Hi, a rental firm wants a six-axis robot arm for spray painting. They hire it out to joinery and plastics shops for a few months at a time. It gets craned on and off trucks, covered in overspray, and run to the end of its travel by people who met it that morning. They only spray water-borne paint, outside any hazardous zone. I'm counting on about 300 a year.

It must carry 13 kg at 2,134 mm from its vertical axis, measured to the tool flange. The gun set's centre of mass can sit 100 mm in front of the flange and 50 mm off its centre. Their guns fit ISO 9409-1-63-4-M6. Each has three lines, 8, 6 and 4 mm outside, which mustn't snag on the work or collect paint. The base should turn at least 140° each way, and the elbow should fold 130° from straight for work that stands close. I'd like 90°/s on the three big axes, 330°/s on the wrist, and a return to any point within ±1 mm. It has to be IP65 and run on 220 V, 6.3 kVA, from a separate cabinet that isn't part of this job. It bolts to a concrete floor, with feet inside an 800 mm square, and weighs under 600 kg complete. The wrist should run 20,000 hours before anyone opens it.

A foundry with its own machine shop will build it. Their deburring tumbler takes nothing longer than 300 mm, and heat treatment of light-alloy castings has to be sent out. Keep the works cost under €18,000 without cabinet and gun. That won't pay for expensive tooling at this volume.

**Design reasoning**

**What the stretched arm asks of the shoulder**

The worst load is the arm held level. I put the shoulder axis J2 235 mm in front of the vertical axis J1, the elbow axis J3 950 mm further on, and the flange √(948² + 40²) = 949 mm beyond that. Together they make 2,134 mm.

My first weight estimate is 107 kg for the upper arm at 0.5 m from J2, 48 kg for the elbow at 0.95 m, 30 kg for the forearm at 1.45 m, 13 kg for the hand at 1.8 m, and the payload at 2.0 m, as its centre lies 100 mm past the flange. That is 192 kg m, or about 1,885 N m. A 3 kW motor of 14.3 N m through a ratio of 171 gives 1,960 N m after 20% losses, and the reducer is rated at 1,900. So J2 holds the arm without a balancer, but only just, and that margin decides much of the layout.

It decides where the wrist motors go. Three motors with gearboxes weigh 10.3 kg. At the wrist they would sit 775 mm further out and add 78 N m, which takes J2 past its rating. They go in the elbow, and shafts carry their motion forward.

It also decides the upper arm's material. The tube is 218 mm across with a 9 mm wall. In iron its barrel would weigh 12 kg more, half a metre out, and that 60 N m is too much as well. It is cast in A356-T6. Even J2's full 4,700 N m peak bends it at only 16 MPa, and the battery hatch is cut in its side, near the neutral axis of that bending. The foot of the arm sits close to J2, where weight costs little, so it can be ductile iron like the turret.

**Folding past itself**

With forearm and upper arm in one plane, a 130° fold brings the upper edge of the upper arm's top flange to 55 mm from the forearm's axis, where the elbow's neck has a radius of 117 mm. They collide, even allowing for the 40 mm offset at the elbow. I put the upper arm 345 mm to one side. The two tubes then pass with 141 mm between them, and J3 swings 147° either way. The price is a twist of up to about 400 N m in the upper arm at rest, which puts less than 1 MPa of shear in the tube's plain wall.

**The three big axes**

J1 carries no gravity torque, but its bearings take the tilting moment: 1,885 N m plus 211 kg at 235 mm, about 2,370 N m. A hollow cycloidal unit rated for 3,920 N m carries it without a separate slewing bearing. J2's peak makes it about 5,750, and for short the unit takes 7,840. Its ratio of 56 alone would give only 320 N m from a 1.5 kW motor. A 24-tooth pinion on a 76-tooth gear raises the total to 177 and the rated torque to 1,000 N m. The stretched arm has an inertia of roughly 350 kg m², so the 2,500 N m peak brings it to full speed in about a quarter of a second.

J3 holds about 390 N m. The same 1.5 kW motor on a ratio of 137 is limited to its reducer's 600 N m. At 3,000 rpm the three axes turn at about 101, 105 and 131°/s.

The elbow plate is aluminium, and its ten M10 screws are tightened to 46 kN. Under a bare 16 mm head that is 430 MPa, far above the alloy's 180 MPa yield. Hardened 25 mm washers bring it to 116 MPa.

For careless users J1 has a 32 mm steel pin in a polyurethane sleeve, let into a pocket in the base. The turret's rear lifting ear meets it just past 162.5°. At full speed the stretched arm brings about 550 J; stopped in 7 mm of sleeve, that is 79 kN or more, so pin, ear and pocket must be worked out for it. J3 runs onto polyurethane buffers, and so does J2, just past level.

**A wrist that lets the hose through**

A hose outside the forearm would hang in the work and collect paint. I run a 22 mm convoluted PTFE hose from under the elbow through the forearm, along J5 and out at the flange. The three lines lie loose in its 18 mm bore. It bends at a radius of 66 mm in the wrist, and its end sits in a bearing in the flange, so the axes don't twist it.

This asks for hollow drives. Three equal 600 W motors with planetary gearboxes stand in a circle and drive gears of module 1.5 at 60 mm centres. The first gear rolls the forearm. The other two turn nested tubes of 55 and 45 mm, and mitre gears take those motions round the corner.

- J6 needs 13 × 9.81 × 0.05 = 6 N m and has 32.
- J5 needs 35 N m for the gun and about 10 for the hand. Its drive also holds J6's torque: 51 N m against 70.
- J4 is loaded most with the hand about in line with the forearm: 26 kg at 175 mm and the gun's 50 mm offset, 51 N m, plus at most the 51 N m of the trains that pass through it: 102 against 112, which isn't sure until the hand's weight is taken from the model.

The controller has to compensate for the coupling of these axes. With all three at full speed one way, the motors reach 4,310 to 5,600 rpm, inside their 6,000.

Overhung gears run in preloaded bearing pairs. The hardest-worked is the nearer 71910 at the J5 gear: (15/3.2)³ = 103 million turns, or about 25,000 hours at 69 rpm.

**Cables through two swinging joints**

The connector is on the turret, so no power cable passes J1. At J2 and J3 the cables lie in a ring-shaped room and roll as a U of 91 mm radius, 7.6 times the thickest one, between smooth stainless liners. Grommets grip both ends. A loose bundle would rub on cast walls.

**What this shop makes well**

At 300 a year I use sand castings: grey iron for the base, ductile iron for the turret and arm foot, A356 for the rest. Their tooling is cheap compared with metal dies, and cores give the closed shapes and cable rooms. The arm's structural A356 castings go out for T6 before machining. Draft is 1.2°, and reducer and bearing seats are bored together with their faces.

Hubs, small round covers and carriers are turned. Gears are hobbed from 16MnCr5 and case-hardened. Flat covers are laser-cut. Pieces over 300 mm don't fit the tumbler, so their edges are broken during machining; the floor plate gets a 1.5 mm chamfer. Reducers, motors, bearings, seals and mitre gears are bought.

**Putting it together and opening it again**

The J1 reducer goes into the turret, then base and floor plate from below. The J1 motor drops in through the roof. J2, foot, tube, head and elbow plate follow outward. The wrist drive is built on a bench and slid into the elbow's neck. The wrist is also a bench unit: its mitre gears are set with ground shims and spacers, and the splined tubes engage as the forearm slides in. The wrist motors come out through the elbow's rear window, and the battery board lies behind the arm's hatch.

**Check against the brief**

- 13 kg at 2,134 mm: to be tested. Holding takes about 1,885 of 1,900 N m, which leaves no room for error in my weights. They must be added up from the model, and J2 needs a larger drive if they come out higher. At 3,000 rpm J2's continuous torque falls to about 1,300 N m, so fast lifts at full stretch must be short.
- Flange: met, four M6 on 63 mm. Gun lines: met from the elbow to the flange, inside the arm; missed behind the elbow, where they come up outside and have no guide yet. There they need a smooth closed sleeve on a sprung holder, set low on the upper arm because all of it must fit in J2's last 15 N m. Its slack, and J2's load with it, must be tried over the whole swing of J1 to J3.
- Base turn: met, 162.5°. Elbow fold: met, 147°.
- Speeds: met by the gearing, at 101°/s or more and 368°/s or more. Wrist motor torque also falls above 3,000 rpm, so the heat of fast moves has to be worked out.
- ±1 mm: to be tested. Gears and gearbox give J5 about 0.0035 rad of lost motion, 0.6 mm at the flange, and J4 adds nearly as much. The big reducers come on top: one arcminute at J1 is 0.6 mm at full reach. The play of all six axes, splines included, must be summed first.
- IP65: to be tested. Lip seals, O-rings and gaskets close the joints. Dried overspray on the lips must be tried too.
- 220 V, 6.3 kVA: to be tested. The motors' ratings add up to 7.8 kW, so they can't all work at full rating together, and J2's peak at full speed is 8.6 kW alone, before losses. The cabinet's controller must cap their joint draw, which slows J2's hardest starts and moves that load several axes at once.
- Feet: met, 700 mm square, with four 30 mm holes for floor anchors, whose pull is still to be worked out. Mass: met, 556 kg with the floor plate. Craning isn't shown: the two M20 eye bolts sit at 472 and 113 mm, so a carrying pose with the centre of mass below their line, or a third eye, must be found.
- 20,000 hours: calculated for the wrist's preloaded pairs, to be tested for the whole wrist. The J4 pinion's needle bearing, rated near 7.6 kN, takes 2.2 kN at 172 rpm: only some 6,000 hours at full load. It must grow, or its real duty be calculated.
- Cost: not costed, so €18,000 isn't shown until all parts are priced. Sand castings, catalogue reducers, one motor type for J1 and J3 and one for the wrist serve it.

Three more weak spots remain. Swung forward or backward, the arm can reach the floor. Straight backward is the tighter way: J2's height of 295 mm, less the elbow's 40 mm offset and the wrist's radius of 103 mm, leaves 152 mm at about 1.73 m from J2, which is used up at 95° from upright. So the controller must stop the arm short of that, and sooner where the elbow's back, the forearm, the hand or the gun's lines hang lower. In case it doesn't, J2's buffers stand 79° either way from straight down. Rubber 22 mm high would be met at 87°, before the arm lies level, so it is 12 mm high: the arm meets it at 90.4°, and even squeezed flat it lets iron meet iron at 94.5°, with 17 mm left to the floor. The buffers can't keep a lowered forearm or the back of a folded elbow off the floor. Nor can they take all of the roughly 380 J that the stretched arm brings at full speed (227 kg m² about J2 at 105°/s), so dampers must take the rest, and what the stops and the reducer bear has to be calculated and tried. The holder for the gun's lines isn't in the model that follows, and no arm goes out on hire without it, or before J1's and J2's stops have been tried. The cabinet's cable swings with the turret, so it needs slack and a clear floor. A clamp at the back of the floor plate holds it, so that only a loop beside the turret moves; the loop's length has to be tried over the full 325°. The leads behind the connector would make a cable of about 34 mm, so the clamp's opening is 38 by 36 mm, and rubber strip packs the rest. Its top stays 8 mm below the lowest part that swings over it. And J4 to J6 have no hard stops, so only the controller keeps the gun's lines from being twisted too far. That stays open until each has a stop or a safety-rated limit.

design.py (build123d, millimetres) builds the pieces and their assembly, and ends with product, the parts list, where each made piece names the folder of its shop programs. Its other words: bodies: what moves as one, the first standing still; joins: how the copies of a body hold; joints: a tree, each at 0 in the pose drawn; loops: pins that close a linkage; couples: gears, screws, belts and cables; cables: drawn only; order: each copy with the way it comes from, and how far; show: about six seconds of the product at work; stands: false if it is held, hung or bolted down; mounted: what a wall, door or bench holds; yearly: how many are made in a year; spec: the ratings, loads, sizes and flows of such a product; drives: what moves each axis; tools: tool points with their payload; tolerances: datums, sizes and fits that matter, by piece. Part 1 of 5:

FILE: design.py
"""Six-axis painting arm: 13 kg at 2134 mm."""

import functools
import math
from collections import namedtuple

from build123d import *


# ---------------------------------------------------------------- axes and pose
SHOULDER_OUT, SHOULDER_UP = 235, 295  # J2 from J1 and from the floor
UPPER_ARM, ARM_SIDE = 950, 345  # J2 to J3; the upper arm's axis beside J1
ELBOW_DROP, FOREARM = 40, 775  # J3 under J4; J3 to J5
HAND_SIDE, FLANGE_OUT = 175, 173  # J6 beside J4; J5 to the flange face
LEAN, RISE, BEND = 36.2, 40.6, 90  # upper arm from upright, forearm from level, hand from the forearm
FOLD = LEAN + 90 - RISE  # forearm from the line of the upper arm
J1_SWING, J2_SWING, J3_SWING, J4_SWING, J5_SWING, J6_SWING = 162.5, 90, 147, 180, 180, 360
PAYLOAD = 13

J2_AT = (-SHOULDER_OUT, SHOULDER_UP)
SHOULDER = Pos(-SHOULDER_OUT, 0, SHOULDER_UP)
ARM = SHOULDER * Rot(0, LEAN, 0)
HEAD = ARM * Pos(0, 0, UPPER_ARM)
FORE = HEAD * Rot(0, -FOLD, 0) * Pos(ELBOW_DROP, 0, 0)
WRIST = FORE * Pos(0, 0, FOREARM)
HAND = WRIST * Pos(0, HAND_SIDE, 0) * Rot(0, -BEND, 0)
TO_FAR, TO_NEAR, OVER = Rot(-90, 0, 0), Rot(90, 0, 0), Rot(180, 0, 0)  # a piece's z along +y, -y and -z
UP, DOWN, FAR, NEAR = (0, 0, 1), (0, 0, -1), (0, 1, 0), (0, -1, 0)

# ---------------------------------------------------------------- workshop sizes
EDGE, SLIP, SNUG, TIGHT, DRAFT = 0.5, 0.04, 0.01, 0.015, 1.2  # lead-in chamfer, play of a pilot and of a ground one, grip of a bearing, draft of castings
PITCH = {3: 0.5, 4: 0.7, 5: 0.8, 6: 1, 8: 1.25, 10: 1.5, 12: 1.75, 16: 2, 20: 2.5}
CORE_HOLE = {3: 2.5, 4: 3.3, 5: 4.2, 6: 5, 8: 6.8, 10: 8.5, 12: 10.2, 16: 14, 20: 17.5}
CLEAR_HOLE = {3: 3.4, 4: 4.5, 5: 5.5, 6: 6.6, 8: 9, 10: 11, 12: 13.5, 16: 17.5}
HEAD_ROOM = {4: 8, 5: 9.5, 6: 11, 8: 15, 10: 18, 12: 20, 16: 28}
CAP_HEAD = {3: (5.5, 2.5), 4: (7, 3), 5: (8.5, 4), 6: (10, 5), 8: (13, 6), 10: (16, 8), 12: (18, 10), 16: (24, 14)}  # ISO 4762: head, key
SUNK_HEAD, DRILL_POINT, LONG_POINT = 2.24, 140, 118  # ISO 10642 head over thread; carbide drills, and long ones of HSS
DOWEL_L = 20
GASKET, GASKET_SET = 1, 0.85  # flat rubber, free and squeezed
CORD, GROOVE_W, GROOVE_DEEP = 3, 4, 2.3  # O-rings are squeezed 23% in a face and 20% in a bore
RAMP, RAMP_ANGLE = 2.5, 30  # leads an O-ring into its bore
THIN_CORD, GLAND_DEEP = 1.5, 2.2  # a thin O-ring in a step at the mouth of a pilot's bore
BACKLASH, FINE_BACKLASH, MITRE_BACKLASH = 0.08, 0.04, 0.02  # off each tooth: before a reducer, in the wrist's spur gears, in its mitre gears
ZERO_PIN, ZERO_SLOT = 8, 6  # take the pin and the blade with which the axes are zeroed
# Snap rings without lugs, which leave a turning ring room inside a standing one
CLIP_T, CLIP_GROOVE = 1.5, 1.6
SHAFT_CLIP = {25: (24, 28.6)}  # type SW: groove, outside
BORE_CLIP = {37: (38.2, 33.6), 72: (73.4, 68.6)}  # type SB: groove, inside

Holes = namedtuple("Holes", "face spots d depth through tap thread bore bore_depth sink ream fine point", defaults=(False, 0, 0, 0, 0, 0, 0, 0, DRILL_POINT))
Seat = namedtuple("Seat", "face steps ramp", defaults=(False,))  # (diameter, depth) from the mouth inward
Channel = namedtuple("Channel", "face inner outer depth")
Slot = namedtuple("Slot", "face start end width depth")
Pocket = namedtuple("Pocket", "face width length corner depth")
Keyway = namedtuple("Keyway", "width reach start end")
Turned = namedtuple("Turned", "outside inside grooves", defaults=((), ()))  # (diameter, z) outlines; grooves (from diameter, to diameter, z, z)
Teeth = namedtuple("Teeth", "module count start end backlash shift", defaults=(BACKLASH, 0))
Thread = namedtuple("Thread", "d pitch start end inside", defaults=(False,))  # cut on the lathe, from its free end
Liner = namedtuple("Liner", "bore ring length arc")  # a closed ring, and a tongue of so many degrees that goes on from it


def sin(angle):
    return math.sin(math.radians(angle))


def cos(angle):
    return math.cos(math.radians(angle))


def taper(depth):
    return depth * math.tan(math.radians(DRAFT))


def polar(radius, angle):
    return radius * cos(angle), radius * sin(angle)


def ring(circle, count, start=0):
    return [polar(circle / 2, start + 360 * k / count) for k in range(count)]


def corners(x, y):
    return [(x, y), (-x, y), (-x, -y), (x, -y)]


def mirrored(half):
    return [*half, *((x, -y) for x, y in half[::-1] if y)]


def flipped(spots):
    return [(x, -y) for x, y in spots]


def facing(way, x=0, y=0, z=0):
    return Plane((x, y, z), x_dir=(0, 1, 0) if abs(way[0]) == 1 else (1, 0, 0), z_dir=way)


def radial(radius, angle, z, y=0):
    x, side = polar(radius, angle)
    return Plane((x, y + side, z), x_dir=UP, z_dir=(cos(angle), sin(angle), 0))


def outward(radius, angle, y, axis=(0, 0)):
    """Looks out from an axis that lies along y."""
    x, z = polar(radius, angle)
    return Plane((axis[0] + x, y, axis[1] + z), x_dir=FAR, z_dir=(cos(angle), 0, sin(angle)))


def tangential(radius, angle, y, axis=(0, 0)):
    """Looks back along a circle about such an axis, with its x outward."""
    face = outward(radius, angle, y, axis)
    return Plane(face.origin, x_dir=face.z_dir, z_dir=(sin(angle), 0, -cos(angle)))


def steps(start, *lands):
    """The outline of a stepped shaft or bore from (diameter, end) pairs."""
    starts = [start, *(end for _, end in lands)]
    return [point for (d, end), z in zip(lands, starts) for point in ((d, z), (d, end))]


def tapped(face, spots, size, length, through=False):
    return Holes(face, spots, CORE_HOLE[size], length if through else length + 3 * PITCH[size], through, size, length)


def clear(face, spots, size, depth, sunk=0):
    return Holes(face, spots, CLEAR_HOLE[size], depth, True, bore=HEAD_ROOM[size] * bool(sunk), bore_depth=sunk)


def countersunk(face, spots, size, depth):
    return Holes(face, spots, CLEAR_HOLE[size], depth, True, sink=SUNK_HEAD * size)


def reamed(face, spots, d, depth, through=False):
    return Holes(face, spots, d - 0.2, depth + (not through), through, thread=depth, ream=d)


def grease_port(face, size, depth, through=False):
    return tapped(face, CENTRE, size, size + 4)._replace(depth=depth, through=through, point=LONG_POINT)


def dowel_slot(face, spot, toward, depth):
    """Clocks a piece on an 8 mm dowel, and gives along the line to its pilot."""
    give = (Vector(toward) - Vector(spot)).normalized() / 2
    return Slot(face, (spot[0] - give.X, spot[1] - give.Y), (spot[0] + give.X, spot[1] + give.Y), 8 + SLIP, depth)


def face_groove(face, inner, gap=0):
    return Channel(face, inner, inner + 2 * GROOVE_W, GROOVE_DEEP - gap)


def ring_groove(mate, z):
    """For an O-ring on a spigot that goes into a bore of this diameter."""
    return (mate + 1, mate - 1.6 * CORD, z, z + GROOVE_W)


def thin_gland(pilot):
    return (pilot + 1.6 * THIN_CORD, GLAND_DEEP)


def relief(thread):
    """Where a locknut's thread runs out, under the edge of its bearing."""
    return (thread.d + 1, thread.d - 1.5 * thread.pitch - 0.25, thread.end - 2, thread.end + 2)


def shaft_groove(d, z, way):
    return (d + 2, SHAFT_CLIP[d][0], *sorted((z, z + way * CLIP_GROOVE)))


def bore_groove(d, z, way):
    return (d, BORE_CLIP[d][0], *sorted((z, z + way * CLIP_GROOVE)))


def ramp_mouth(d):
    return d + 2 * RAMP * sin(RAMP_ANGLE) / cos(RAMP_ANGLE)


CENTRE = [(0, 0)]

# ---------------------------------------------------------------- bought units
Reducer = namedtuple("Reducer", "outside spigot case_from flange_from flange_to length circle count screw carrier out_circle out_count out_screw hub hub_to ratio")
J1_UNIT = Reducer(250, 200, 6, 25, 49, 70, 232, 12, 10, 170, 140, 10, 12, 90, 74, 56)  # hollow, 1200 N m; its bearings take a tilting moment of 3920 N m
J2_UNIT = Reducer(238, 202, 8, 48, 78, 104, 222, 12, 10, 176, 150, 12, 12, 45, 178, 171)  # 1900 N m
J3_UNIT = Reducer(183, 154, 7, 26, 46, 70, 168, 12, 8, 126, 100, 10, 10, 40, 102, 137)  # 600 N m
END_WALL, CARRIER_WAY = 12, 30  # grease passes the middle of a solid carrier
Motor = namedtuple("Motor", "square plate pilot circle screw shaft shaft_length key key_top key_from key_to body length")
MAIN_MOTOR = Motor(130, 12, 110, 145, 8, 22, 55, 6, 13.5, 18, 52, 175, 195)  # J1 and J3, 1.5 kW
J2_MOTOR = Motor(180, 18, 114.3, 200, 12, 35, 79, 10, 20.5, 18, 64, 225, 255)  # 3 kW
WRIST_MOTOR = Motor(60, 8, 50, 70, 5, 14, 30, 5, 9, 8, 26, 162, 162)  # 600 W
TERMINALS, TERMINALS_OUT, TERMINALS_BACK = (38, 24, 20), 46, 55  # the block on its side that carries the sockets
GEARBOX_L, GEARBOX_PILOT, GEARBOX_CIRCLE, GEARBOX_SHAFT, GEARBOX_OUT = 80, 40, 52, 14, 35  # frame 60 planetary
GEARBOX_SHOULDER, GEARBOX_KEY_FROM, GEARBOX_KEY_TO = 6, 8, 33  # from its face
GEARBOX_RATIOS = (25, 20, 16)  # J4, J5, J6
Crossed = namedtuple("Crossed", "bore outside width inner_circle outer_circle count screw sunk")
J4_RING, J5_RING = Crossed(80, 165, 22, 97, 148, 10, 5, 5.5), Crossed(68, 110, 20.7, 77, 102, 12, 4, 0)  # RU124X and SHF-25
HK1612, B6805, B6808, B6908 = (16, 22, 12), (25, 37, 7), (40, 52, 7), (40, 62, 12)  # bore, outside, width
B7010, B71908, B71910, B71913 = (50, 80, 16), (40, 62, 12), (50, 72, 12), (65, 90, 13)  # angular contact, in pairs back to back
SEAT_25, SEAT_40, SEAT_50, SEAT_65 = (size[0] + TIGHT for size in (B6805, B6908, B71910, B71913))  # m5
Nut = namedtuple("Nut", "bore pitch outside face width")
KM10, KM13 = Nut(50, 1.5, 70, 61, 11), Nut(65, 2, 85, 78, 12)
BASE_SEAL, SLEEVE_SEAL, J2_SEAL, J3_SEAL = (250, 280, 12), (56, 72, 8), (45, 62, 8), (40, 55, 8)  # DIN 3760
J4_SEAL, J5_SEAL, J6_SEAL, HOSE_SEAL = (160, 180, 10), (100, 120, 7), (60, 75, 8), (28, 40, 7)  # DIN 3760
Mitre = namedtuple("Mitre", "module count face bore recess hub back")
BIG_MITRE, SMALL_MITRE = Mitre(2.5, 40, 14, 66, 44, 84, 63), Mitre(2, 35, 10, 37, 42, 60, 54)  # sizes from the apex
Buffer = namedtuple("Buffer", "d height stud length")
J2_BUFFER, J3_BUFFER = Buffer(40, 12, 10, 15), Buffer(26, 22, 8, 12)
SOCKET_D, SOCKET_H, PLUG_D, PLUG_H, PLUG_AXIS, PLUG_TAIL = 18, 10, 24, 34, 22, 28  # motor plugs
SMALL_SOCKET_D, SMALL_PLUG_D, SMALL_PLUG_H = 10, 14, 20
TRUNK_SOCKETS, TRUNK_PLUGS, TRUNK_PLUG_H = (20, 14), (26, 19), 42  # M23 for the wrist's power, M16 for its encoders
HOSE_D, HOSE_WAY = 22, 18  # convoluted PTFE, over and inside its folds: lines of 8, 6 and 4 fill a circle of 14
HOSE_CUFF, CRIMP = 1, 0.2  # the wall of its plain ends, and how far the ferrule squeezes it
HOSE_BEND, HOSE_SWING = 3 * HOSE_D, 2  # it swings wide in the bores of the wrist
WRIST_POWER_D, MAIN_POWER_D, J2_POWER_D, TRUNK_D, ENCODER_D, LEAD_DS, EARTH_D = 12, 11, 13, 11, 7, (8, 6), 4  # screened cables
LUG_SHEET, LOCK_WASHER = 1, (5.3, 10, 0.6)  # DIN 6798 A
HARD_WASHER, BONDED_5, BONDED_6 = (10.5, 25, 4), (5.7, 9, 1), (6.7, 10, 1)  # DIN 7349; bonded seals
GROMMET_D, GROMMET_WAIST, GROMMET_HOLE, GROMMET_L, EYE_R = 44, 42.4, 40, 12, 26  # a trunk's plug or connector module passes the hole
THREE_CABLES = [(-5, -6, MAIN_POWER_D), (7, 0, WRIST_POWER_D), (-5, 6, TRUNK_D)]  # where a grommet grips them: outward, sideways, diameter
TWO_CABLES = [(6.5, 0, WRIST_POWER_D), (-6.5, 0, TRUNK_D)]
LINER_T, LINER_PLAY = 1, 0.3  # stainless sheet with rounded edges, bonded with epoxy


def case_spots(unit):
    return ring(unit.circle, unit.count, 180 / unit.count)


def carrier_spots(unit):
    return ring(unit.out_circle, unit.out_count)


def motor_spots(motor):
    return ring(motor.circle, 4, 45)


def case_holes(unit):
    return clear(facing(DOWN, z=unit.flange_from), case_spots(unit), unit.screw, unit.flange_to - unit.flange_from)


def carrier_threads(unit):
    return tapped(facing(DOWN), carrier_spots(unit), unit.out_screw, 2 * unit.out_screw)


def grease_ways(unit):
    """The open input side of a reducer"""
    return Holes(facing(UP, z=unit.length), ring((unit.hub + unit.carrier) / 2, 3), 14, END_WALL, True)


def motor_holes(motor):
    return clear(facing(UP, z=motor.plate), motor_spots(motor), motor.screw, motor.plate)


def motor_sockets(motor):
    """Power with brake, then encoder: on the side of the large motors, and looking back along the small one."""
    if motor is WRIST_MOTOR:
        return [facing(UP, x, 8 - TERMINALS_OUT, motor.length - TERMINALS_BACK) for x in (10, -10)]
    return [Plane((motor.square / 2, y, motor.body - back), x_dir=UP, z_dir=(1, 0, 0)) for y, back in ((-22, 125 if motor is MAIN_MOTOR else 70), (22, 125 if motor is MAIN_MOTOR else 30))]


def outer_ring_holes(bearing):
    return clear(facing(UP, z=bearing.width), ring(bearing.outer_circle, bearing.count, 180 / bearing.count), bearing.screw, bearing.width, bearing.sunk)


J4_RING_THREADS = tapped(facing(UP, z=J4_RING.width), ring(J4_RING.inner_circle, J4_RING.count), 5, J4_RING.width, True)
HALF_TOOTH = 180 / BIG_MITRE.count
MITRE_SPOTS, J5_SPOTS = (ring(J5_RING.inner_circle, J5_RING.count, start) for start in (0, HALF_TOOTH))
J5_RING_HOLES = clear(facing(UP, z=J5_RING.width), J5_SPOTS, J5_RING.screw, J5_RING.width)
MITRE_THREADS = tapped(facing(UP, z=BIG_MITRE.back), MITRE_SPOTS, J5_RING.screw, 12)
GEARBOX_SPOTS = ring(GEARBOX_CIRCLE, 4, 45)
GEARBOX_THREADS = [tapped(facing(DOWN), GEARBOX_SPOTS, 5, 9), tapped(facing(UP, z=GEARBOX_L), motor_spots(WRIST_MOTOR), 5, 10)]

# ---------------------------------------------------------------- floor plate and base
PLATE, PLATE_T, PLATE_CORNER, PLATE_EDGE = 700, 40, 10, 1.5
ANCHOR_D, ANCHORS = 30, mirrored([(-290, 288), (200, 288)])
PLATE_WINDOW = 308
BASE_D, BASE_TOP, BASE_EDGE = 440, 77, 6
BASE_HUB, BASE_UNDER, BASE_SUNK, J1_FACE = 300, 2, 12, 30  # the hub fills the plate's window, and the screws' heads are sunk in it
EAR_OUT, EAR_ANGLE, EAR_R, EAR_TOP, EAR_EDGE = 184, 39, 30, 113, 2  # the rear lifting eye's ear, which also meets the J1 stop
BASE_SPOTS = ring(370, 8, 22.5 - EAR_ANGLE)  # seen from below; the J1 stop lies between two
PLATE_HOLES = clear(facing(DOWN), BASE_SPOTS, 16, PLATE_T, 18)
CLAMP_X, CLAMP_L, CLAMP_FOOT, CLAMP_SPOTS = 290, 40, 12, [(-36, 0), (36, 0)]  # holds the cabinet's cable, which lies along y, below all that swings
CLAMP_OUTLINE = [(-46, 0), (-46, CLAMP_FOOT), (-27, CLAMP_FOOT), (-27, 36), (-21, 42), (21, 42), (27, 36), (27, CLAMP_FOOT), (46, CLAMP_FOOT), (46, 0), (19, 0), (19, 36), (-19, 36), (-19, 0)]
CLAMP_HOLES = clear(facing(UP, z=CLAMP_FOOT), CLAMP_SPOTS, 8, CLAMP_FOOT)
CLAMP_THREADS = tapped(facing(UP, x=CLAMP_X, z=PLATE_T), CLAMP_SPOTS, 8, 16)
BASE_THREADS = tapped(facing(DOWN, z=PLATE_T), BASE_SPOTS, 16, 26)._replace(depth=31)
SLEEVE_D, SLEEVE_BORE, SLEEVE_FLANGE, SLEEVE_FOOT, SLEEVE_TOP = SLEEVE_SEAL[0], 46, 80, 5, 165
BASE_SEAT = Seat(facing(UP, z=BASE_TOP), ((BASE_SEAL[1], BASE_SEAL[2] + 1), (260, 35), (208, 43), (J1_UNIT.carrier, BASE_TOP - J1_FACE), (SLEEVE_FLANGE, BASE_TOP - J1_FACE + SLEEVE_FOOT), (SLEEVE_BORE, BASE_TOP - BASE_UNDER)))
BASE_HOLES = clear(facing(DOWN, z=BASE_UNDER), carrier_spots(J1_UNIT), J1_UNIT.out_screw, J1_FACE - BASE_UNDER, BASE_SUNK)
EARTH_WAY = Slot(BASE_HOLES.face, CENTRE[0], (0, 52), 20, BASE_SUNK)  # keeps the earth lead and its screw off the floor
EARTH_THREAD = tapped(EARTH_WAY.face.offset(-EARTH_WAY.depth), [EARTH_WAY.end], 5, 9)
STOP_FOOT_W, STOP_FOOT_T, STOP_SUNK, STOP_PIN, STOP_TOP, STOP_SLEEVE = 38, 14, 12, 32, 28, 46  # the J1 stop, let into the base so that its screws bear no shear
STOP_SPOTS = [(0, -37), (0, 37)]
STOP_FACE = facing(UP, *polar(EAR_OUT, EAR_ANGLE + 180), BASE_TOP).rotated((0, 0, EAR_ANGLE))
STOP_POCKET = Slot(STOP_FACE, *STOP_SPOTS, STOP_FOOT_W, STOP_SUNK)
BASE_STOP = tapped(STOP_FACE.offset(-STOP_SUNK), STOP_SPOTS, 12, BASE_TOP - STOP_SUNK - PLATE_T, True)
STOP_HOLES = countersunk(facing(UP, z=STOP_FOOT_T), STOP_SPOTS, 12, STOP_FOOT_T)
J1_ZERO_SPOT = [polar(154, EAR_ANGLE)]  # through the ear into the base
BASE_ZERO = reamed(facing(UP, z=BASE_TOP), J1_ZERO_SPOT, ZERO_PIN, 12)
J1_CARRIER_GROOVE = face_groove(facing(UP, z=J1_FACE), 100)
J1_DRAIN = grease_port(radial(BASE_D / 2, EAR_ANGLE + 45, 52), 12, (BASE_D - BASE_SEAT.steps[1][0]) / 2 + 1, True)  # under the reducer's main bearing
SLEEVE = Turned(steps(0, (SLEEVE_FLANGE + 0.08, SLEEVE_FOOT), (SLEEVE_D, SLEEVE_TOP - J1_FACE + SLEEVE_FOOT)), steps(0, (SLEEVE_BORE, SLEEVE_TOP - J1_FACE + SLEEVE_FOOT)))

# ---------------------------------------------------------------- J1 gears
CENTRE_TEETH, J1_PINION_TEETH = Teeth(2, 76, 0, 20), Teeth(2, 24, 0, 21)
J1_MOTOR_X = -CENTRE_TEETH.module * (CENTRE_TEETH.count + J1_PINION_TEETH.count) / 2
J1_MOTOR_Z, J1_HUB_PILOT, J1_HUB_BORE = 160, 66, 60
CENTRE_SPOTS = ring(78, 6)


def tip(teeth):
    return teeth.module * (teeth.count + 2 + 2 * teeth.shift)


CENTRE_GEAR = Turned(steps(0, (tip(CENTRE_TEETH), CENTRE_TEETH.end)), steps(0, (J1_HUB_PILOT, CENTRE_TEETH.end)))
CENTRE_HOLES = clear(facing(UP, z=CENTRE_TEETH.end), CENTRE_SPOTS, 6, CENTRE_TEETH.end)
J1_HUB_THREADS = tapped(facing(UP, z=J1_UNIT.hub_to), CENTRE_SPOTS, 6, 14)
J1_PINION_L, J1_PINION_HUB = 40, 40
J1_PINION = Turned(steps(0, (tip(J1_PINION_TEETH), J1_PINION_TEETH.end), (J1_PINION_HUB, J1_PINION_L)), steps(0, (MAIN_MOTOR.shaft, J1_PINION_L)))
J1_PINION_KEYWAY = Keyway(MAIN_MOTOR.key, MAIN_MOTOR.key_top + 0.3, 0, J1_PINION_L)
J1_PINION_THREAD = tapped(radial(J1_PINION_HUB / 2, 0, 31), CENTRE, 6, J1_PINION_HUB / 2 - MAIN_MOTOR.key_top, True)

# ---------------------------------------------------------------- turret
BARREL_R, SKIRT_R, SKIRT_TOP, SKIRT_EDGE = 162, 145, 185, 55
TURRET_FOOT = J1_FACE + J1_UNIT.flange_to
TURRET_NEAR, TURRET_FAR, TURRET_END, SEAM = -150, 145, 198, 2
BOX_TILT, TAIL_OUT, TAIL_R = 30, 240, 80  # the side face: a drop whose tail points down and back
BOX = SHOULDER * Rot(0, BOX_TILT, 0)
TAIL_AT = (TAIL_OUT * cos(BOX_TILT) - SHOULDER_OUT, SHOULDER_UP - TAIL_OUT * sin(BOX_TILT))
TURRET_ROWS = [(TURRET_NEAR, BARREL_R, TAIL_AT, TAIL_R), (-85, BARREL_R + 1.5, (8, 182), 86), (0, BARREL_R + 3, (24, 180), 88), (85, BARREL_R + 1.5, (8, 182), 86), (TURRET_FAR, BARREL_R, TAIL_AT, TAIL_R)]  # y, barrel, tail, its radius
TURRET_WALL, TURRET_FLOOR, TURRET_SIDE, TURRET_BACK = 11, 156, 26, 164
LUG_X, LUG_Y, LUG_T, LUG_UP, LUG_R, LUG_ROOT, LUG_PIN = -230, 96, 38, 292, 28, 72, 14
EYE_AT, EYE_BOSS = (-228, -35, 472), (42, 26, 30)  # seat of the front lifting eye; the boss's two radii and height
PORT_Y, PORT_RISE, PORT_OUT, PORT_BOSS = 105, 13, 168, 70
PORT = Plane(SHOULDER * Pos(0, PORT_Y, 0) * Rot(0, PORT_RISE - 90, 0) * Pos(0, 0, PORT_OUT))
PORT_D, PORT_T, PORT_SPOTS = 56, 6, ring(38, 2)
ROOF_SLOPE, ROOF_OUT, ROOF_RIM = 40, 167, 24
ROOF = Plane(SHOULDER * Rot(0, ROOF_SLOPE, 0) * Pos(0, 0, ROOF_OUT))
ROOF_OUTLINE = mirrored([(-72, 0), (-70, 92), (140, 92), (216, 48), (218, 0)])
ROOF_WINDOW = mirrored([(-173, 73), (-27, 73), (20, 32)])  # seen from above; the J1 motor goes in here
ROOF_SPOTS = mirrored([(-52, 83), (40, 83), (132, 83), (204, 38)])
ROOF_PLATE_T = 5
STOP_R, STOP_H, STOP_Y, STOP_ANGLE, DOG_ANGLE = 184, 42, 150, 79, 6  # J2 stop round the barrel's lower half: free to 90 degrees from upright, iron on iron at 94.5
J2_FACE, J2_BOSS, LOOP_OUTER, LOOP_FLOOR = 300, 240, 298, 180  # carrier face; the channel of the cable loop
J2_SEAT_Y = J2_FACE - J2_UNIT.flange_to
# The J2 cables roll between two lanes, one in the turret and one in the foot; their U of R91 travels in an opening of the web
J2_LOOP_R, J2_LANES, J2_OPEN, J2_WEB, LOOP_FROM, LOOP_ROOM = 134, (106, 288), (144, 294), 150, 90, 306
J2_EYE_ANGLE, J2_LINER_ENDS = 10, (298, 272)  # the outer liner stops short of the lane, which leaves through the neck
J2_EYE = tangential(J2_LOOP_R, J2_EYE_ANGLE, J2_LANES[0], J2_AT)
J2_LINERS = [Liner(bore, end - LOOP_FLOOR, end - LOOP_FROM - 2, J2_OPEN[1] - J2_OPEN[0] - 4) for bore, end in zip((J2_BOSS + LINER_PLAY, LOOP_OUTER - LINER_PLAY - 2 * LINER_T), J2_LINER_ENDS)]
MOTOR_PAD, SIDE_WINDOW, SIDE_WINDOW_OUT = 122, 64, 185
COVER_SPOTS = mirrored([(-145, 0), polar(145, 103), (128, 101), (292, 0)])
SIDE = Plane(BOX * Pos(0, TURRET_NEAR, 0) * TO_NEAR)
SHOULDER_FACE = facing(FAR, -SHOULDER_OUT, J2_SEAT_Y, SHOULDER_UP)
J1_SEAT = Seat(facing(DOWN, z=TURRET_FOOT), ((J1_UNIT.spigot, 26), (180, 55), (SLEEVE_SEAL[1], 55 + SLEEVE_SEAL[2]), (62, TURRET_FLOOR - TURRET_FOOT)), ramp=True)  # its first step opens into the pinion's room
J1_MOTOR_SEAT = Seat(facing(UP, x=J1_MOTOR_X, z=J1_MOTOR_Z), ((MAIN_MOTOR.pilot, 7), (55, 57)))
J1_MOTOR_GROOVE, PORT_GROOVE = face_groove(J1_MOTOR_SEAT.face.offset(-J1_MOTOR_SEAT.steps[0][1]), 70, 1), face_groove(PORT, 23)
J2_SEAT = Seat(SHOULDER_FACE, ((J2_UNIT.spigot, 28), (J2_SEAL[1], 28 + J2_SEAL[2]), (52, J2_SEAT_Y - TURRET_BACK)), ramp=True)
J2_MOTOR_SEAT = Seat(SIDE, ((J2_MOTOR.pilot, TURRET_SIDE),))
J2_CHANNEL = Channel(SHOULDER_FACE, J2_BOSS, LOOP_OUTER, J2_SEAT_Y - LOOP_FLOOR)
J1_CASE_THREADS = tapped(J1_SEAT.face, case_spots(J1_UNIT), J1_UNIT.screw, 18.5)
J1_MOTOR_THREADS = tapped(J1_MOTOR_SEAT.face, motor_spots(MAIN_MOTOR), MAIN_MOTOR.screw, 16)
J2_CASE_THREADS = tapped(SHOULDER_FACE, case_spots(J2_UNIT), J2_UNIT.screw, 23)
J2_MOTOR_THREADS = tapped(SIDE, motor_spots(J2_MOTOR), J2_MOTOR.screw, TURRET_SIDE, True)
COVER_THREADS = tapped(SIDE, COVER_SPOTS, 10, 18)._replace(depth=21)
ROOF_THREADS = tapped(ROOF, ROOF_SPOTS, 6, 13)
EYE_THREADS = [tapped(facing(UP, *EYE_AT), CENTRE, 20, 32, True), tapped(facing(UP, *polar(EAR_OUT, EAR_ANGLE), EAR_TOP), CENTRE, 20, EAR_TOP - TURRET_FOOT - 2, True)]
PORT_HOLES = [Holes(PORT, CENTRE, 20, 20, True), tapped(PORT, PORT_SPOTS, 4, 9)]
LUG_HOLE = Holes(facing(NEAR, LUG_X, LUG_Y, SHOULDER_UP + LUG_UP), CENTRE, LUG_PIN, LUG_T, True)
J1_GREASE = grease_port(facing((1, 0, 0), SKIRT_R, z=116), 10, 60, True)._replace(sink=12)  # above the reducer
J2_DRAIN_Y, J2_DRAIN_R = (J2_WEB + LOOP_FLOOR) / 2, 88  # from the reducer's input side, out through the web
J2_DRAIN = grease_port(outward(BARREL_R, 0, J2_DRAIN_Y, J2_AT), 12, BARREL_R - J2_DRAIN_R + 4)._replace(sink=14.5)
J2_DRAIN_WAY = Holes(SHOULDER_FACE.offset(-J2_SEAT.steps[0][1]), [(J2_DRAIN_R, 0)], 10, J2_SEAT_Y - J2_SEAT.steps[0][1] - J2_DRAIN_Y)
J2_BUFFERS = [tapped(Plane(SHOULDER * Rot(0, 180 + way * STOP_ANGLE, 0) * Pos(0, (STOP_Y + TURRET_END - SEAM) / 2, STOP_R) * Rot(0, way * 90, 0)), CENTRE, J2_BUFFER.stud, J2_BUFFER.length + 3) for way in (1, -1)]
J2_ZERO_R = 174  # through the foot's pad into the stop block, with the arm upright
TURRET_ZEROS = [reamed(facing(UP, z=EAR_TOP), J1_ZERO_SPOT, ZERO_PIN, EAR_TOP - TURRET_FOOT - 2, True), reamed(facing(FAR, -SHOULDER_OUT, TURRET_END - SEAM, SHOULDER_UP - J2_ZERO_R), CENTRE, ZERO_PIN, 15)]
TURRET_TOOLING = clear(SHOULDER_FACE.offset(TURRET_END - SEAM - J2_SEAT_Y), [polar(STOP_R + 2, angle) for angle in (84, 96, 108, 120)], 6, TURRET_END - SEAM - STOP_Y)  # for the milling fixture
PORT_COVER = Turned(steps(0, (PORT_D, PORT_T)))
PORT_COVER_HOLES = [countersunk(facing(UP, z=PORT_T), PORT_SPOTS, 4, PORT_T), tapped(facing(UP, z=PORT_T), CENTRE, 10, PORT_T, True)]

# ---------------------------------------------------------------- J2 input shaft
INPUT_FROM, INPUT_L, INPUT_HUB, INPUT_SOCKET, INPUT_END, INPUT_NOSE = -135, 292, 56, 66, 28, 36
J2_INPUT = Turned(steps(0, (INPUT_HUB, 80), (34, INPUT_L - INPUT_NOSE), (INPUT_END - SLIP, INPUT_L)), [(J2_MOTOR.shaft, 0), (J2_MOTOR.shaft, INPUT_SOCKET), (0, INPUT_SOCKET)], [(J2_MOTOR.shaft, 43, 52, 58)])
J2_INPUT_KEYWAY = Keyway(J2_MOTOR.key, J2_MOTOR.key_top + 0.3, 0, 52)
J2_INPUT_THREAD = tapped(radial(INPUT_HUB / 2, 0, 25), CENTRE, 8, INPUT_HUB / 2 - J2_MOTOR.key_top, True)
INPUT_KEY = (8, 7, 28)  # DIN 6885 A
J2_INPUT_KEY = Slot(radial(INPUT_END / 2, 0, INPUT_L - INPUT_NOSE / 2), (-10, 0), (10, 0), INPUT_KEY[0], 4)

# ---------------------------------------------------------------- motor cover and connector
COVER_FLANGE, COVER_DEPTH, COVER_WALL, COVER_EDGE, COVER_ROOT = 10, 294, 6, 24, 12
COVER_OUTLINE = mirrored([(-97, 105), (97, 105), (97, 54), (230, 42)])  # at the closed end
COVER_HOLE, SPOT_FACE_D, SPOT_FACE_DEEP = 12, 18, 1.5  # ISO 273 coarse holes, and cut seats for the screw heads in the cast flange
COVER_HOLES = clear(facing(UP, z=COVER_FLANGE), COVER_SPOTS, 10, COVER_FLANGE, SPOT_FACE_DEEP)._replace(d=COVER_HOLE, bore=SPOT_FACE_D)
CONNECTOR_AT, CONNECTOR_W, CONNECTOR_L, CONNECTOR_FOOT, CONNECTOR_H = 118, 56, 142, 170, 35
HOOD_ROWS = [(CONNECTOR_H, 136, 54), (92, CONNECTOR_L, CONNECTOR_W), (161, 112, 44)]  # height, length, width
LEVER_OUTLINE = [(96, 36), (96, 41), (50, 42), (36, 50), (33, 60), (24, 63), (14, 58), (15, 52), (24, 51), (27, 44), (17, 32), (14, 20), (22, 15), (31, 19), (46, 28), (84, 27), (88, 36)]
LEVER_T, LEVER_BAR, LEVER_PIN, LEVER_PINS = 3, 78, 7, [(24, 24), (20, 47.5)]
CONNECTOR_SPOTS, CONNECTOR_CUTOUT = corners(60, 20), (104, 34)
CONNECTOR_THREADS = tapped(facing(DOWN), CONNECTOR_SPOTS, 5, 10)
CONNECTOR_HOLES = clear(facing(DOWN, x=CONNECTOR_AT), CONNECTOR_SPOTS, 5, ROOF_PLATE_T)
EARTH_STUD = Holes(facing(UP, z=ROOF_PLATE_T), [(CONNECTOR_AT - 74, 0)], 5, ROOF_PLATE_T, True)  # under the connector
ROOF_HOLES = clear(facing(UP, z=ROOF_PLATE_T), ROOF_SPOTS, 6, ROOF_PLATE_T)

# ---------------------------------------------------------------- upper arm
NECK_R, TUBE_R, TUBE_FROM, TUBE_TO, TUBE_FLANGE = 135, 109, 250, 765, 20
TUBE_WALL, TUBE_SPIGOT, SPIGOT_L, NECK_FLANGE, NECK_MOUTH = 9, 214, 5, 34, 164
TUBE_SPOTS, TUBE_DOWEL = ring(244, 12, 15), [(122, 0)]
FOOT_FROM, FOOT_END, FOOT_END_R = TURRET_END + SEAM, 482, 110
FOOT_ROWS = [(BARREL_R, 170), (BARREL_R, 230), (BARREL_R, 290), (159, 340), (149, 385), (132, 435), (FOOT_END_R + 1, FOOT_END), (97, 510)]  # radius, y
NECK_BLEND = 18
FOOT_WALL, FOOT_WEB, FOOT_MOUTH, FOOT_RELIEF = 10, 27, 180, 100
PAD_L, PAD_ROWS = 46, [(-70, 172), (0, 197), (70, 150)]  # the keel under the foot: x and reach
FOOT_MARK = (128, -128, 30, 240, 50)  # reach, z, height, y, length
FOOT_NECK = facing(UP, y=ARM_SIDE, z=TUBE_FROM)
NECK_SEAT_STEPS = ((TUBE_SPIGOT, SPIGOT_L + 1), (198, 15))
FOOT_NECK_SEAT = Seat(FOOT_NECK, NECK_SEAT_STEPS)
FOOT_RIM_SEAT = Seat(facing(NEAR, y=FOOT_FROM), ((308, 6),))  # takes the face seal
FOOT_PILOT = Seat(facing(NEAR, y=J2_FACE - 6), ((J2_UNIT.carrier, 6),))
J2_CARRIER_GROOVE = face_groove(facing(NEAR, y=J2_FACE), 112)
FOOT_END_SEAT = Seat(facing(FAR, y=FOOT_END), ((FOOT_MOUTH, 16),), ramp=True)
FOOT_ZERO = reamed(facing(NEAR, y=FOOT_FROM + 2, z=-J2_ZERO_R), CENTRE, ZERO_PIN, PAD_L + 10, True)
FOOT_HOLES = clear(facing(FAR, y=J2_FACE + FOOT_WEB), carrier_spots(J2_UNIT), J2_UNIT.out_screw, FOOT_WEB, 2)
J2_GREASE = tapped(FOOT_HOLES.face, [(40, 0)], 10, FOOT_WEB, True)  # on the carrier's side
FOOT_COVER_SPOTS = ring(200, 6)
FOOT_COVER_THREADS = tapped(FOOT_END_SEAT.face, FOOT_COVER_SPOTS, 6, 12)
FOOT_TUBE_THREADS, FOOT_DOWEL = tapped(FOOT_NECK, TUBE_SPOTS, 10, 23), reamed(FOOT_NECK, TUBE_DOWEL, 8, 12)
BRIDGE_SIDE, BRIDGE_SPOTS, BRIDGE_T = J2_LANES[1] - ARM_SIDE, [(-70, 0), (70, 0)], 3
BRIDGE_OUTLINE = [(-78, 0), (-78, 14), (-64, 27), (64, 27), (78, 14), (78, 0), (48, -27), (-48, -27)]
BRIDGE_FACE = facing(UP, y=ARM_SIDE + BRIDGE_SIDE, z=TUBE_FROM - NECK_SEAT_STEPS[1][1])
BRIDGE_THREADS, BRIDGE_HOLES = tapped(BRIDGE_FACE, BRIDGE_SPOTS, 5, 10), clear(facing(UP, z=BRIDGE_T), BRIDGE_SPOTS, 5, BRIDGE_T)
VENT_FROM_END, VENT_ANGLE, VENT_SINK = 22, 204, 16
FOOT_VENT = tapped(radial(NECK_R, VENT_ANGLE, TUBE_FROM - VENT_FROM_END, ARM_SIDE), CENTRE, 8, NECK_R - NECK_MOUTH / 2 + 1, True)._replace(thread=15, sink=VENT_SINK)
MARK_THREADS = tapped(facing((-1, 0, 0), -FOOT_MARK[0], FOOT_MARK[3], FOOT_MARK[1]), ring(26, 2), 8, 12)

TUBE_L = TUBE_TO - TUBE_FROM
TUBE_ENDS = [facing(DOWN), facing(UP, z=TUBE_L)]
TUBE_HOLES = [clear(end, TUBE_SPOTS, 10, TUBE_FLANGE) for end in TUBE_ENDS]
TUBE_DOWELS = [dowel_slot(end, TUBE_DOWEL[0], CENTRE[0], 12) for end in TUBE_ENDS]
TUBE_GROOVES = [face_groove(end, TUBE_SPIGOT + 5) for end in TUBE_ENDS]
HATCH_W, HATCH_L, HATCH_T, HATCH_CORNER, HATCH_OUT, HATCH_AT = 98, 146, 3, 8, 106, 268
HATCH_SPOTS = corners(37, 62)
HATCH_FACE = facing(NEAR, y=-HATCH_OUT, z=HATCH_AT)
HATCH_THREADS, HATCH_HOLES = tapped(HATCH_FACE, HATCH_SPOTS, 5, 11), clear(facing(UP, z=HATCH_T), HATCH_SPOTS, 5, HATCH_T)
BOARD_W, BOARD_L, BOARD_T, BOARD_SPOTS, BOARD_DEEP, HATCH_PAD = 56, 100, 1.6, corners(22, 45), 22, 34
BOARD_POCKETS = [Pocket(HATCH_FACE, 62, 108, 6, BOARD_DEEP), Pocket(HATCH_FACE, 62, 78, 6, HATCH_PAD)]
BOARD_THREADS, BOARD_HOLES = tapped(HATCH_FACE.offset(-BOARD_DEEP), BOARD_SPOTS, 3, 8), Holes(facing(UP, z=BOARD_T), BOARD_SPOTS, 3.2, BOARD_T, True)
BOARD_PLUGS = {"trunk": (-3, -28), "J3": (-9, 0), "wrist": (-1, 28)}
CELL_AT = (18.5, -6)  # a Keystone 2460 holder for one AA cell
CELL_PEGS = Holes(BOARD_HOLES.face, [(CELL_AT[0] + way * 6, CELL_AT[1] + way * 23.24) for way in (1, -1)], 2.64, BOARD_T, True)

HEAD_R, HEAD_FROM, HEAD_END, HEAD_NECK = 137, 206, 530, TUBE_TO - UPPER_ARM
HEAD_WALL, HEAD_MOUTH, HEAD_RIM = 10, 226, 22
J3_FACE, J3_BOSS, J3_LOOP_OUTER, J3_LOOP_FLOOR, J3_WEB_TO, J3_MOTOR_Y, J3_MOTOR_PAD = 146, 186, 250, 222, 252, 262, 131
# The J3 cables roll likewise, between a lane beside the motor and one in the elbow plate
J3_LOOP_R, J3_LANES, J3_OPEN, J3_EYE_ANGLE, J3_LINER_FROM = 107, (360, 178), (55, 231), 10, 162
J3_EYE = tangential(J3_LOOP_R - 3, J3_EYE_ANGLE, J3_LANES[0])
J3_LINERS = [Liner(bore, J3_LOOP_FLOOR - J3_LINER_FROM, J3_LANES[0] + 12 - J3_LINER_FROM, J3_OPEN[1] - J3_OPEN[0] - 4) for bore in (J3_BOSS + LINER_PLAY, J3_LOOP_OUTER - LINER_PLAY - 2 * LINER_T)]
J3_MARKS, J3_MARK, J3_ZERO_R = (-62, -98), (26, 150), (144, 158)  # angles of the elbow plate's two lugs, their width and reach; the zero slots
HEAD_ZERO = Slot(facing(NEAR, y=HEAD_FROM), *(polar(r, 180 - J3_MARKS[1]) for r in J3_ZERO_R), ZERO_SLOT, 5)  # in line with the lug's when the forearm is square to the arm
ZERO_PAD = (30, 152)  # half width and reach
J3_SEAT_Y = J3_FACE + J3_UNIT.flange_to
J3_STOP_R, J3_STOP_ANGLE, J3_DOG, J3_DOG_Y = 168, 19, 30, 172
HEAD_NECK_FACE = facing(DOWN, y=ARM_SIDE, z=HEAD_NECK)
HEAD_NECK_SEAT = Seat(HEAD_NECK_FACE, NECK_SEAT_STEPS[:1])
J3_SEAT = Seat(facing(NEAR, y=J3_SEAT_Y), ((J3_UNIT.spigot, 26), (J3_SEAL[1], 26 + J3_SEAL[2]), (46, J3_MOTOR_Y - J3_SEAT_Y)), ramp=True)
J3_MOTOR_SEAT = Seat(facing(FAR, y=J3_MOTOR_Y), ((MAIN_MOTOR.pilot, 7),))
HEAD_RIM_SEAT = Seat(facing(NEAR, y=HEAD_FROM), ((2 * HEAD_R - 14, 6),))
HEAD_END_SEAT = Seat(facing(FAR, y=HEAD_END), ((HEAD_MOUTH, HEAD_RIM),), ramp=True)
HEAD_COVER_SPOTS = ring(250, 6)
HEAD_COVER_THREADS = tapped(HEAD_END_SEAT.face, HEAD_COVER_SPOTS, 6, 12)
HEAD_TUBE_THREADS, HEAD_DOWEL = tapped(HEAD_NECK_FACE, TUBE_SPOTS, 10, 23), reamed(HEAD_NECK_FACE, TUBE_DOWEL, 8, 12)
J3_CASE_THREADS = tapped(J3_SEAT.face, case_spots(J3_UNIT), J3_UNIT.screw, 18)
J3_MOTOR_THREADS = tapped(J3_MOTOR_SEAT.face, motor_spots(MAIN_MOTOR), MAIN_MOTOR.screw, 16)
J3_GREASE_Y, J3_GREASE_R = (J3_LOOP_FLOOR + J3_WEB_TO) / 2, 66  # in through the web, to the reducer's input side
J3_GREASE = grease_port(outward(HEAD_R, 0, J3_GREASE_Y), 12, HEAD_R - J3_GREASE_R + 4)
J3_GREASE_WAY = Holes(J3_SEAT.face.offset(-J3_SEAT.steps[0][1]), [(J3_GREASE_R, 0)], 10, J3_GREASE_Y - J3_SEAT_Y - J3_SEAT.steps[0][1])
HEAD_VENT = tapped(radial(NECK_R, VENT_ANGLE, HEAD_NECK + VENT_FROM_END, ARM_SIDE), CENTRE, 8, NECK_R - NECK_MOUTH / 2 - 14, True)._replace(thread=15, sink=VENT_SINK)

CAP_T, CAP_NOTCH, CAP_SPIGOT = 16, 14, 10
CAP_SEAT = 7  # thickness under the screw heads


def end_cap(outside, mouth):
    """A dished cover with a bevelled rim, and an O-ring on its spigot."""
    return Turned([*steps(-CAP_SPIGOT, (mouth - 0.2, 0)), (outside, 0), (outside, CAP_T - 6), (outside - 12, CAP_T)], [(mouth - 20, -CAP_SPIGOT), (mouth - 20, CAP_T - 6), (0, CAP_T - 6)], [(mouth - 0.2, mouth - 1.6 * CORD, -8, -4)])


def cap_notches(spots):
    return [Slot(facing(UP, z=CAP_T), (x, y), (1.15 * x, 1.15 * y), CAP_NOTCH, CAP_T - CAP_SEAT) for x, y in spots]


def cap_holes(spots):
    return clear(facing(UP, z=CAP_SEAT), spots, 6, CAP_SEAT)


FOOT_CAP, HEAD_CAP = end_cap(2 * FOOT_END_R, FOOT_MOUTH), end_cap(2 * HEAD_R, HEAD_MOUTH)

# ---------------------------------------------------------------- elbow
COLLAR_R, NECK_END, ELBOW_BACK, ELBOW_ROUND, ELBOW_SPLIT = 116, 250, -198, 55, 118
ELBOW_BOX = (-170, 141, 140, 190, -ELBOW_DROP, 2.1, 4.5, 5)  # bottom, top, near, far, widest line; fullness near above, near below, far
ELBOW_FLARE = [
    (NECK_END + 5, -COLLAR_R, COLLAR_R, COLLAR_R, COLLAR_R, 0, 2, 2, 2),
    (225, -117, 118, 117, 117, 0, 2, 2, 2),
    (195, -121, 125, 121, 122, -2, 2, 2.05, 2.05),
    (165, -130, 135, 129, 138, -9, 2, 2.3, 2.4),
    (135, -146, 140, 137, 165, -22, 2, 3, 3.3),
    (105, -162, 141, 140, 186, -35, 2.05, 3.9, 4.4),
]
ELBOW_WALL, ELBOW_RIM, NECK_BORE, NECK_DEPTH = 7, 14, 192, 45
ELBOW_WINDOW = Pocket(facing(FAR, -15, ELBOW_SPLIT, -42), 240, 254, 45, ELBOW_RIM)
POSTS, POST_R, POST_FLOOR = [(112, 5), (-124, 72)], 20, 25  # x, z of the two deep screws
REAR_POSTS, REAR_POST_L = [(110, -146), (-140, -146)], 40  # two more go in from the plate's side
ELBOW_FACE = facing(FAR, y=ELBOW_SPLIT)
ELBOW_HOLES = clear(ELBOW_FACE, flipped(POSTS), 16, POST_FLOOR)
ELBOW_THREADS = tapped(ELBOW_FACE, flipped(REAR_POSTS), 16, 26.5)
POST_BORES = Holes(facing(NEAR, y=-ELBOW_BOX[2]), POSTS, HEAD_ROOM[16], 0, bore=HEAD_ROOM[16], bore_depth=ELBOW_BOX[2] + ELBOW_SPLIT - POST_FLOOR)
ELBOW_PINS = [(121, -100), (-151, -60)]
ELBOW_DOWEL = reamed(ELBOW_FACE, flipped(ELBOW_PINS[:1]), 8, 9)
ELBOW_DOWEL_SLOT = dowel_slot(ELBOW_FACE, *flipped(ELBOW_PINS[::-1]), 10)
CASE_FLANGE_D, CASE_FLANGE, CASE_SPOTS = 220, 14, ring(206, 8, 22.5)
NECK_SEAT = Seat(facing(UP, z=NECK_END), ((CASE_FLANGE_D + 1, CASE_FLANGE), (NECK_BORE, NECK_DEPTH)))
NECK_LEAD_IN = Seat(NECK_SEAT.face.offset(-CASE_FLANGE), ((NECK_BORE, RAMP + 1),), ramp=True)
NECK_THREADS = tapped(NECK_SEAT.face.offset(-CASE_FLANGE), CASE_SPOTS, 6, 15)
MARK_W, MARK_L, MARK_OUT, MARK_SLOT = 30, 62, 128, 8  # J4 zero mark
NECK_MARK = Slot(NECK_SEAT.face, (0, -COLLAR_R - 4), (0, -MARK_OUT - 6), MARK_SLOT, 14)
CHIN_OUT, CHIN_Z, CHIN_L, CHIN_SIDE = 174, 96, 24, 64  # the small pad under the housing; it runs on to the parting line
GLAND_FACE, GLAND_BOSS = facing((-1, 0, 0), x=-175, z=-60), 48
GLAND_THREAD = Holes(GLAND_FACE, CENTRE, 30.5, 16, True, 32, 16, fine=1.5)

PORT_Z, PORT_ANGLES, PORT_REACH, PORT_PAD = 202, (36, 144), (126, 122), 98  # the wrist gears' filler, on a low boss, and their drain
NECK_PORTS = [tapped(radial(reach, angle, PORT_Z), CENTRE, 16, reach - NECK_BORE / 2, True) for angle, reach in zip(PORT_ANGLES, PORT_REACH)]
# The cover on the elbow's back gives on the wrist motors' screws and plugs, and a motor passes its window
REAR_FACE, REAR_FLANGE, REAR_RIM, REAR_CORNER, REAR_COVER_T = facing(DOWN, z=ELBOW_BACK + 5), 14, 16, 20, 4
REAR_WINDOW = [(92, -100), (92, 40), (20, 92), (-120, 92), (-120, -100)]
REAR_SPOTS = [(100, -80), (100, -28), (100, 24), (61, 72), (12, 100), (-42, 100), (-100, 100), (-128, 56), (-128, -8), (-128, -72), (-90, -108), (-20, -108), (50, -108)]
REAR_THREADS, REAR_HOLES = tapped(REAR_FACE, REAR_SPOTS, 5, 9), clear(facing(UP, z=REAR_COVER_T), REAR_SPOTS, 5, REAR_COVER_T)

J3_IN_ELBOW = Pos(-ELBOW_DROP, 0, 0)
PLATE_NEAR = facing(NEAR, y=ELBOW_SPLIT)
ELBOW_PLATE_THREADS = [tapped(PLATE_NEAR, POSTS[:1], 16, J3_FACE - ELBOW_SPLIT, True), tapped(PLATE_NEAR, POSTS[1:], 16, 28.5)]  # the second is blind, as the cable loop's room lies behind it
BLIND_BOSS = (26, 13)  # over that thread: diameter and height
REAR_POST_HOLES = clear(facing(FAR, y=J3_FACE), flipped(REAR_POSTS), 16, J3_FACE - ELBOW_SPLIT, 1)
ELBOW_PLATE_DOWELS = reamed(PLATE_NEAR, ELBOW_PINS, 8, 12)
ELBOW_PLATE_HOLES = clear(facing(NEAR, -ELBOW_DROP, ELBOW_SPLIT), carrier_spots(J3_UNIT), J3_UNIT.out_screw, J3_FACE - ELBOW_SPLIT)
J3_CARRIER_GROOVE = face_groove(facing(FAR, -ELBOW_DROP, J3_FACE), 74)
ELBOW_SEAL_OUT = 5.5  # from the window to the middle of its cord
J3_PILOT, J3_PILOT_RING = Seat(facing(FAR, -ELBOW_DROP, J3_FACE + 5), ((J3_UNIT.carrier, 5), (70, 7))), 146  # grease crosses the relief
J3_DRAIN_ANGLE, J3_DRAIN_R = 198, 31  # from the carrier's side, out between two of its screws
J3_DRAIN_GAP, J3_DRAIN_SKEW = polar(J3_UNIT.out_circle / 2, J3_DRAIN_ANGLE), 3  # it slants from that gap, so that its countersink clears the zero lug
J3_DRAIN_MOUTH = outward(HEAD_R + 2 - J3_UNIT.out_circle / 2, J3_DRAIN_ANGLE + J3_DRAIN_SKEW, (ELBOW_SPLIT + J3_FACE) / 2, (J3_DRAIN_GAP[0] - ELBOW_DROP, J3_DRAIN_GAP[1]))
J3_DRAIN = grease_port(J3_DRAIN_MOUTH, 16, HEAD_R + 10 - J3_DRAIN_R)._replace(sink=19)
J3_DRAIN_WAY = Holes(J3_PILOT.face.offset(-J3_PILOT.steps[1][1]), flipped([polar(J3_DRAIN_R, J3_DRAIN_ANGLE)]), 7, 12)
J3_LOOP_OUT, PLATE_NOSE, PLATE_BEVEL = -16, 182, 30
ELBOW_GROMMET = Holes(ELBOW_PLATE_HOLES.face, [polar(J3_LOOP_R, J3_LOOP_OUT)], GROMMET_HOLE, J3_FACE - ELBOW_SPLIT, True)
J3_BUFFERS = [tapped(Plane(J3_IN_ELBOW * Rot(0, 180 + way * J3_STOP_ANGLE, 0) * Pos(0, (J3_DOG_Y + HEAD_FROM) / 2 - SEAM, J3_STOP_R) * Rot(0, way * 90, 0)), CENTRE, J3_BUFFER.stud, J3_BUFFER.length + 3) for way in (1, -1)]
PLATE_LUG_Y = HEAD_FROM - 2 * SEAM
ELBOW_ZERO = Slot(facing(FAR, -ELBOW_DROP, PLATE_LUG_Y), *(polar(r, J3_MARKS[1] - 90) for r in J3_ZERO_R), ZERO_SLOT, 8)
JUNCTION_AT, JUNCTION, JUNCTION_SPOTS, SOCKET_HEIGHTS = (62, -126), (52, 32, 70), [(-19, 0), (19, 0)], (39, 59)
JUNCTION_FACE = facing(NEAR, JUNCTION_AT[0], ELBOW_SPLIT, JUNCTION_AT[1])
JUNCTION_THREADS, JUNCTION_HOLES = tapped(JUNCTION_FACE, JUNCTION_SPOTS, 4, 10), clear(facing(UP, z=JUNCTION[2]), JUNCTION_SPOTS, 4, JUNCTION[2], JUNCTION[2] - 8)
JUNCTION_SOCKETS = [facing(FAR, (J3_LOOP_R + out) * cos(J3_LOOP_OUT) - ELBOW_DROP - JUNCTION_AT[0], JUNCTION[1] / 2, height) for (out, _, _), height in zip(TWO_CABLES, SOCKET_HEIGHTS)]

# ---------------------------------------------------------------- wrist drive, z along the forearm from J3
WRIST_MODULE, DRIVE_R, DRIVE_ANGLES = 1.5, 60, (0, 120, 240)
WHEEL_TEETH, GEAR_PLANES = (59, 54, 49), ((175, 190), (157, 171), (139, 153))  # J4, J5, J6: each pinion passes the gears behind its own
WHEELS = [Teeth(WRIST_MODULE, count, a, b, FINE_BACKLASH) for count, (a, b) in zip(WHEEL_TEETH, GEAR_PLANES)]
PINIONS = [Teeth(WRIST_MODULE, round(2 * DRIVE_R / WRIST_MODULE) - wheel.count, wheel.start - 1, wheel.end + 1, FINE_BACKLASH) for wheel in WHEELS]
DRIVE_SPOTS = [polar(DRIVE_R, angle) for angle in DRIVE_ANGLES]
MOTOR_FACE, CASE_FROM, CASE_WEB, J4_RING_Z, HUB_FROM, HUB_TO = 116, 136, 194, 214, NECK_END + 1, 265
CASE_RING_TOP, CASE_THROAT = J4_RING_Z + J4_RING.width, 84
GEAR_CASE = Turned(steps(CASE_FROM, (NECK_BORE - 1, 212), (NECK_BORE - SLIP, NECK_END - CASE_FLANGE), (CASE_FLANGE_D, NECK_END)), steps(CASE_FROM, (156, CASE_WEB), (CASE_THROAT, J4_RING_Z - 2), (130, J4_RING_Z), (J4_RING.outside, NECK_END - J4_SEAL[2] - 1), (J4_SEAL[1], NECK_END)), [ring_groove(NECK_BORE, 222)])
CASE_HOLES = clear(facing(UP, z=NECK_END), CASE_SPOTS, 6, CASE_FLANGE, 7)
CASE_RING_THREADS = tapped(facing(UP, z=J4_RING_Z), outer_ring_holes(J4_RING).spots, 5, 9.8)._replace(depth=10.8)  # blind, and passes beside the pinions' bearings
# The gears run in semi-fluid grease, which goes in between the J4 bearing and the J4 gear, and drains from the room's floor with the forearm down
CASE_GROOVE, SUMP_R = face_groove(facing(DOWN, z=CASE_FROM), 176), 72
CASE_PORTS = [grease_port(radial((NECK_BORE - 1) / 2, angle, PORT_Z), 10, NECK_BORE / 2 - reach, through) for angle, reach, through in zip(PORT_ANGLES, (CASE_THROAT / 2, SUMP_R - 7), (True, False))]
CASE_SUMP = Holes(facing(DOWN, z=CASE_WEB), flipped([polar(SUMP_R, PORT_ANGLES[1])]), 8, PORT_Z - CASE_WEB)
PLATE_CIRCLE = 167
PLATE_SPOTS, PLATE_PINS = [polar(PLATE_CIRCLE / 2, a + side) for a in DRIVE_ANGLES for side in (40, 80)], ring(PLATE_CIRCLE, 3, 60)[:2]
CASE_THREADS, CASE_DOWELS = tapped(facing(DOWN, z=CASE_FROM), PLATE_SPOTS, 6, 16), reamed(facing(DOWN, z=CASE_FROM), flipped(PLATE_PINS), 6, 10)
PINION_WAY, UNIT_SPIGOT, UNIT_SPIGOT_L, UNIT_W, UNIT_T, UNIT_SPOTS = 52, 64, 8, 68, 10, [(0, -38), (0, 38)]  # gearbox, flange and pinion go in as one unit
NEEDLE_SEAT = HK1612[1] - 0.03  # R7, as a drawn cup asks in light metal
PINION_SEATS = [Seat(facing(DOWN, x, y, CASE_WEB), ((NEEDLE_SEAT, HK1612[2]), (18, HK1612[2] + 2))) for x, y in DRIVE_SPOTS]
PINION_ROOMS = [Seat(facing(DOWN, *DRIVE_SPOTS[k], CASE_FROM), ((d, PINIONS[k].end + 2 - CASE_FROM),)) for k, d in ((1, 45), (2, PINION_WAY))]  # for the J5 and J6 pinions
J6_GEAR_FROM, RING_CLEAR = CASE_FROM - B6808[2], 48.5  # a floor that a 6808's outer ring stands on is relieved to this bore
MOTOR_PLATE = Turned(steps(MOTOR_FACE, (NECK_BORE - 1, CASE_FROM)), steps(MOTOR_FACE, (GROMMET_HOLE, J6_GEAR_FROM - 1), (RING_CLEAR, J6_GEAR_FROM), (B6808[1], CASE_FROM)))
MOTOR_PLATE_HOLES = clear(facing(DOWN, z=MOTOR_FACE), PLATE_SPOTS, 6, CASE_FROM - MOTOR_FACE)
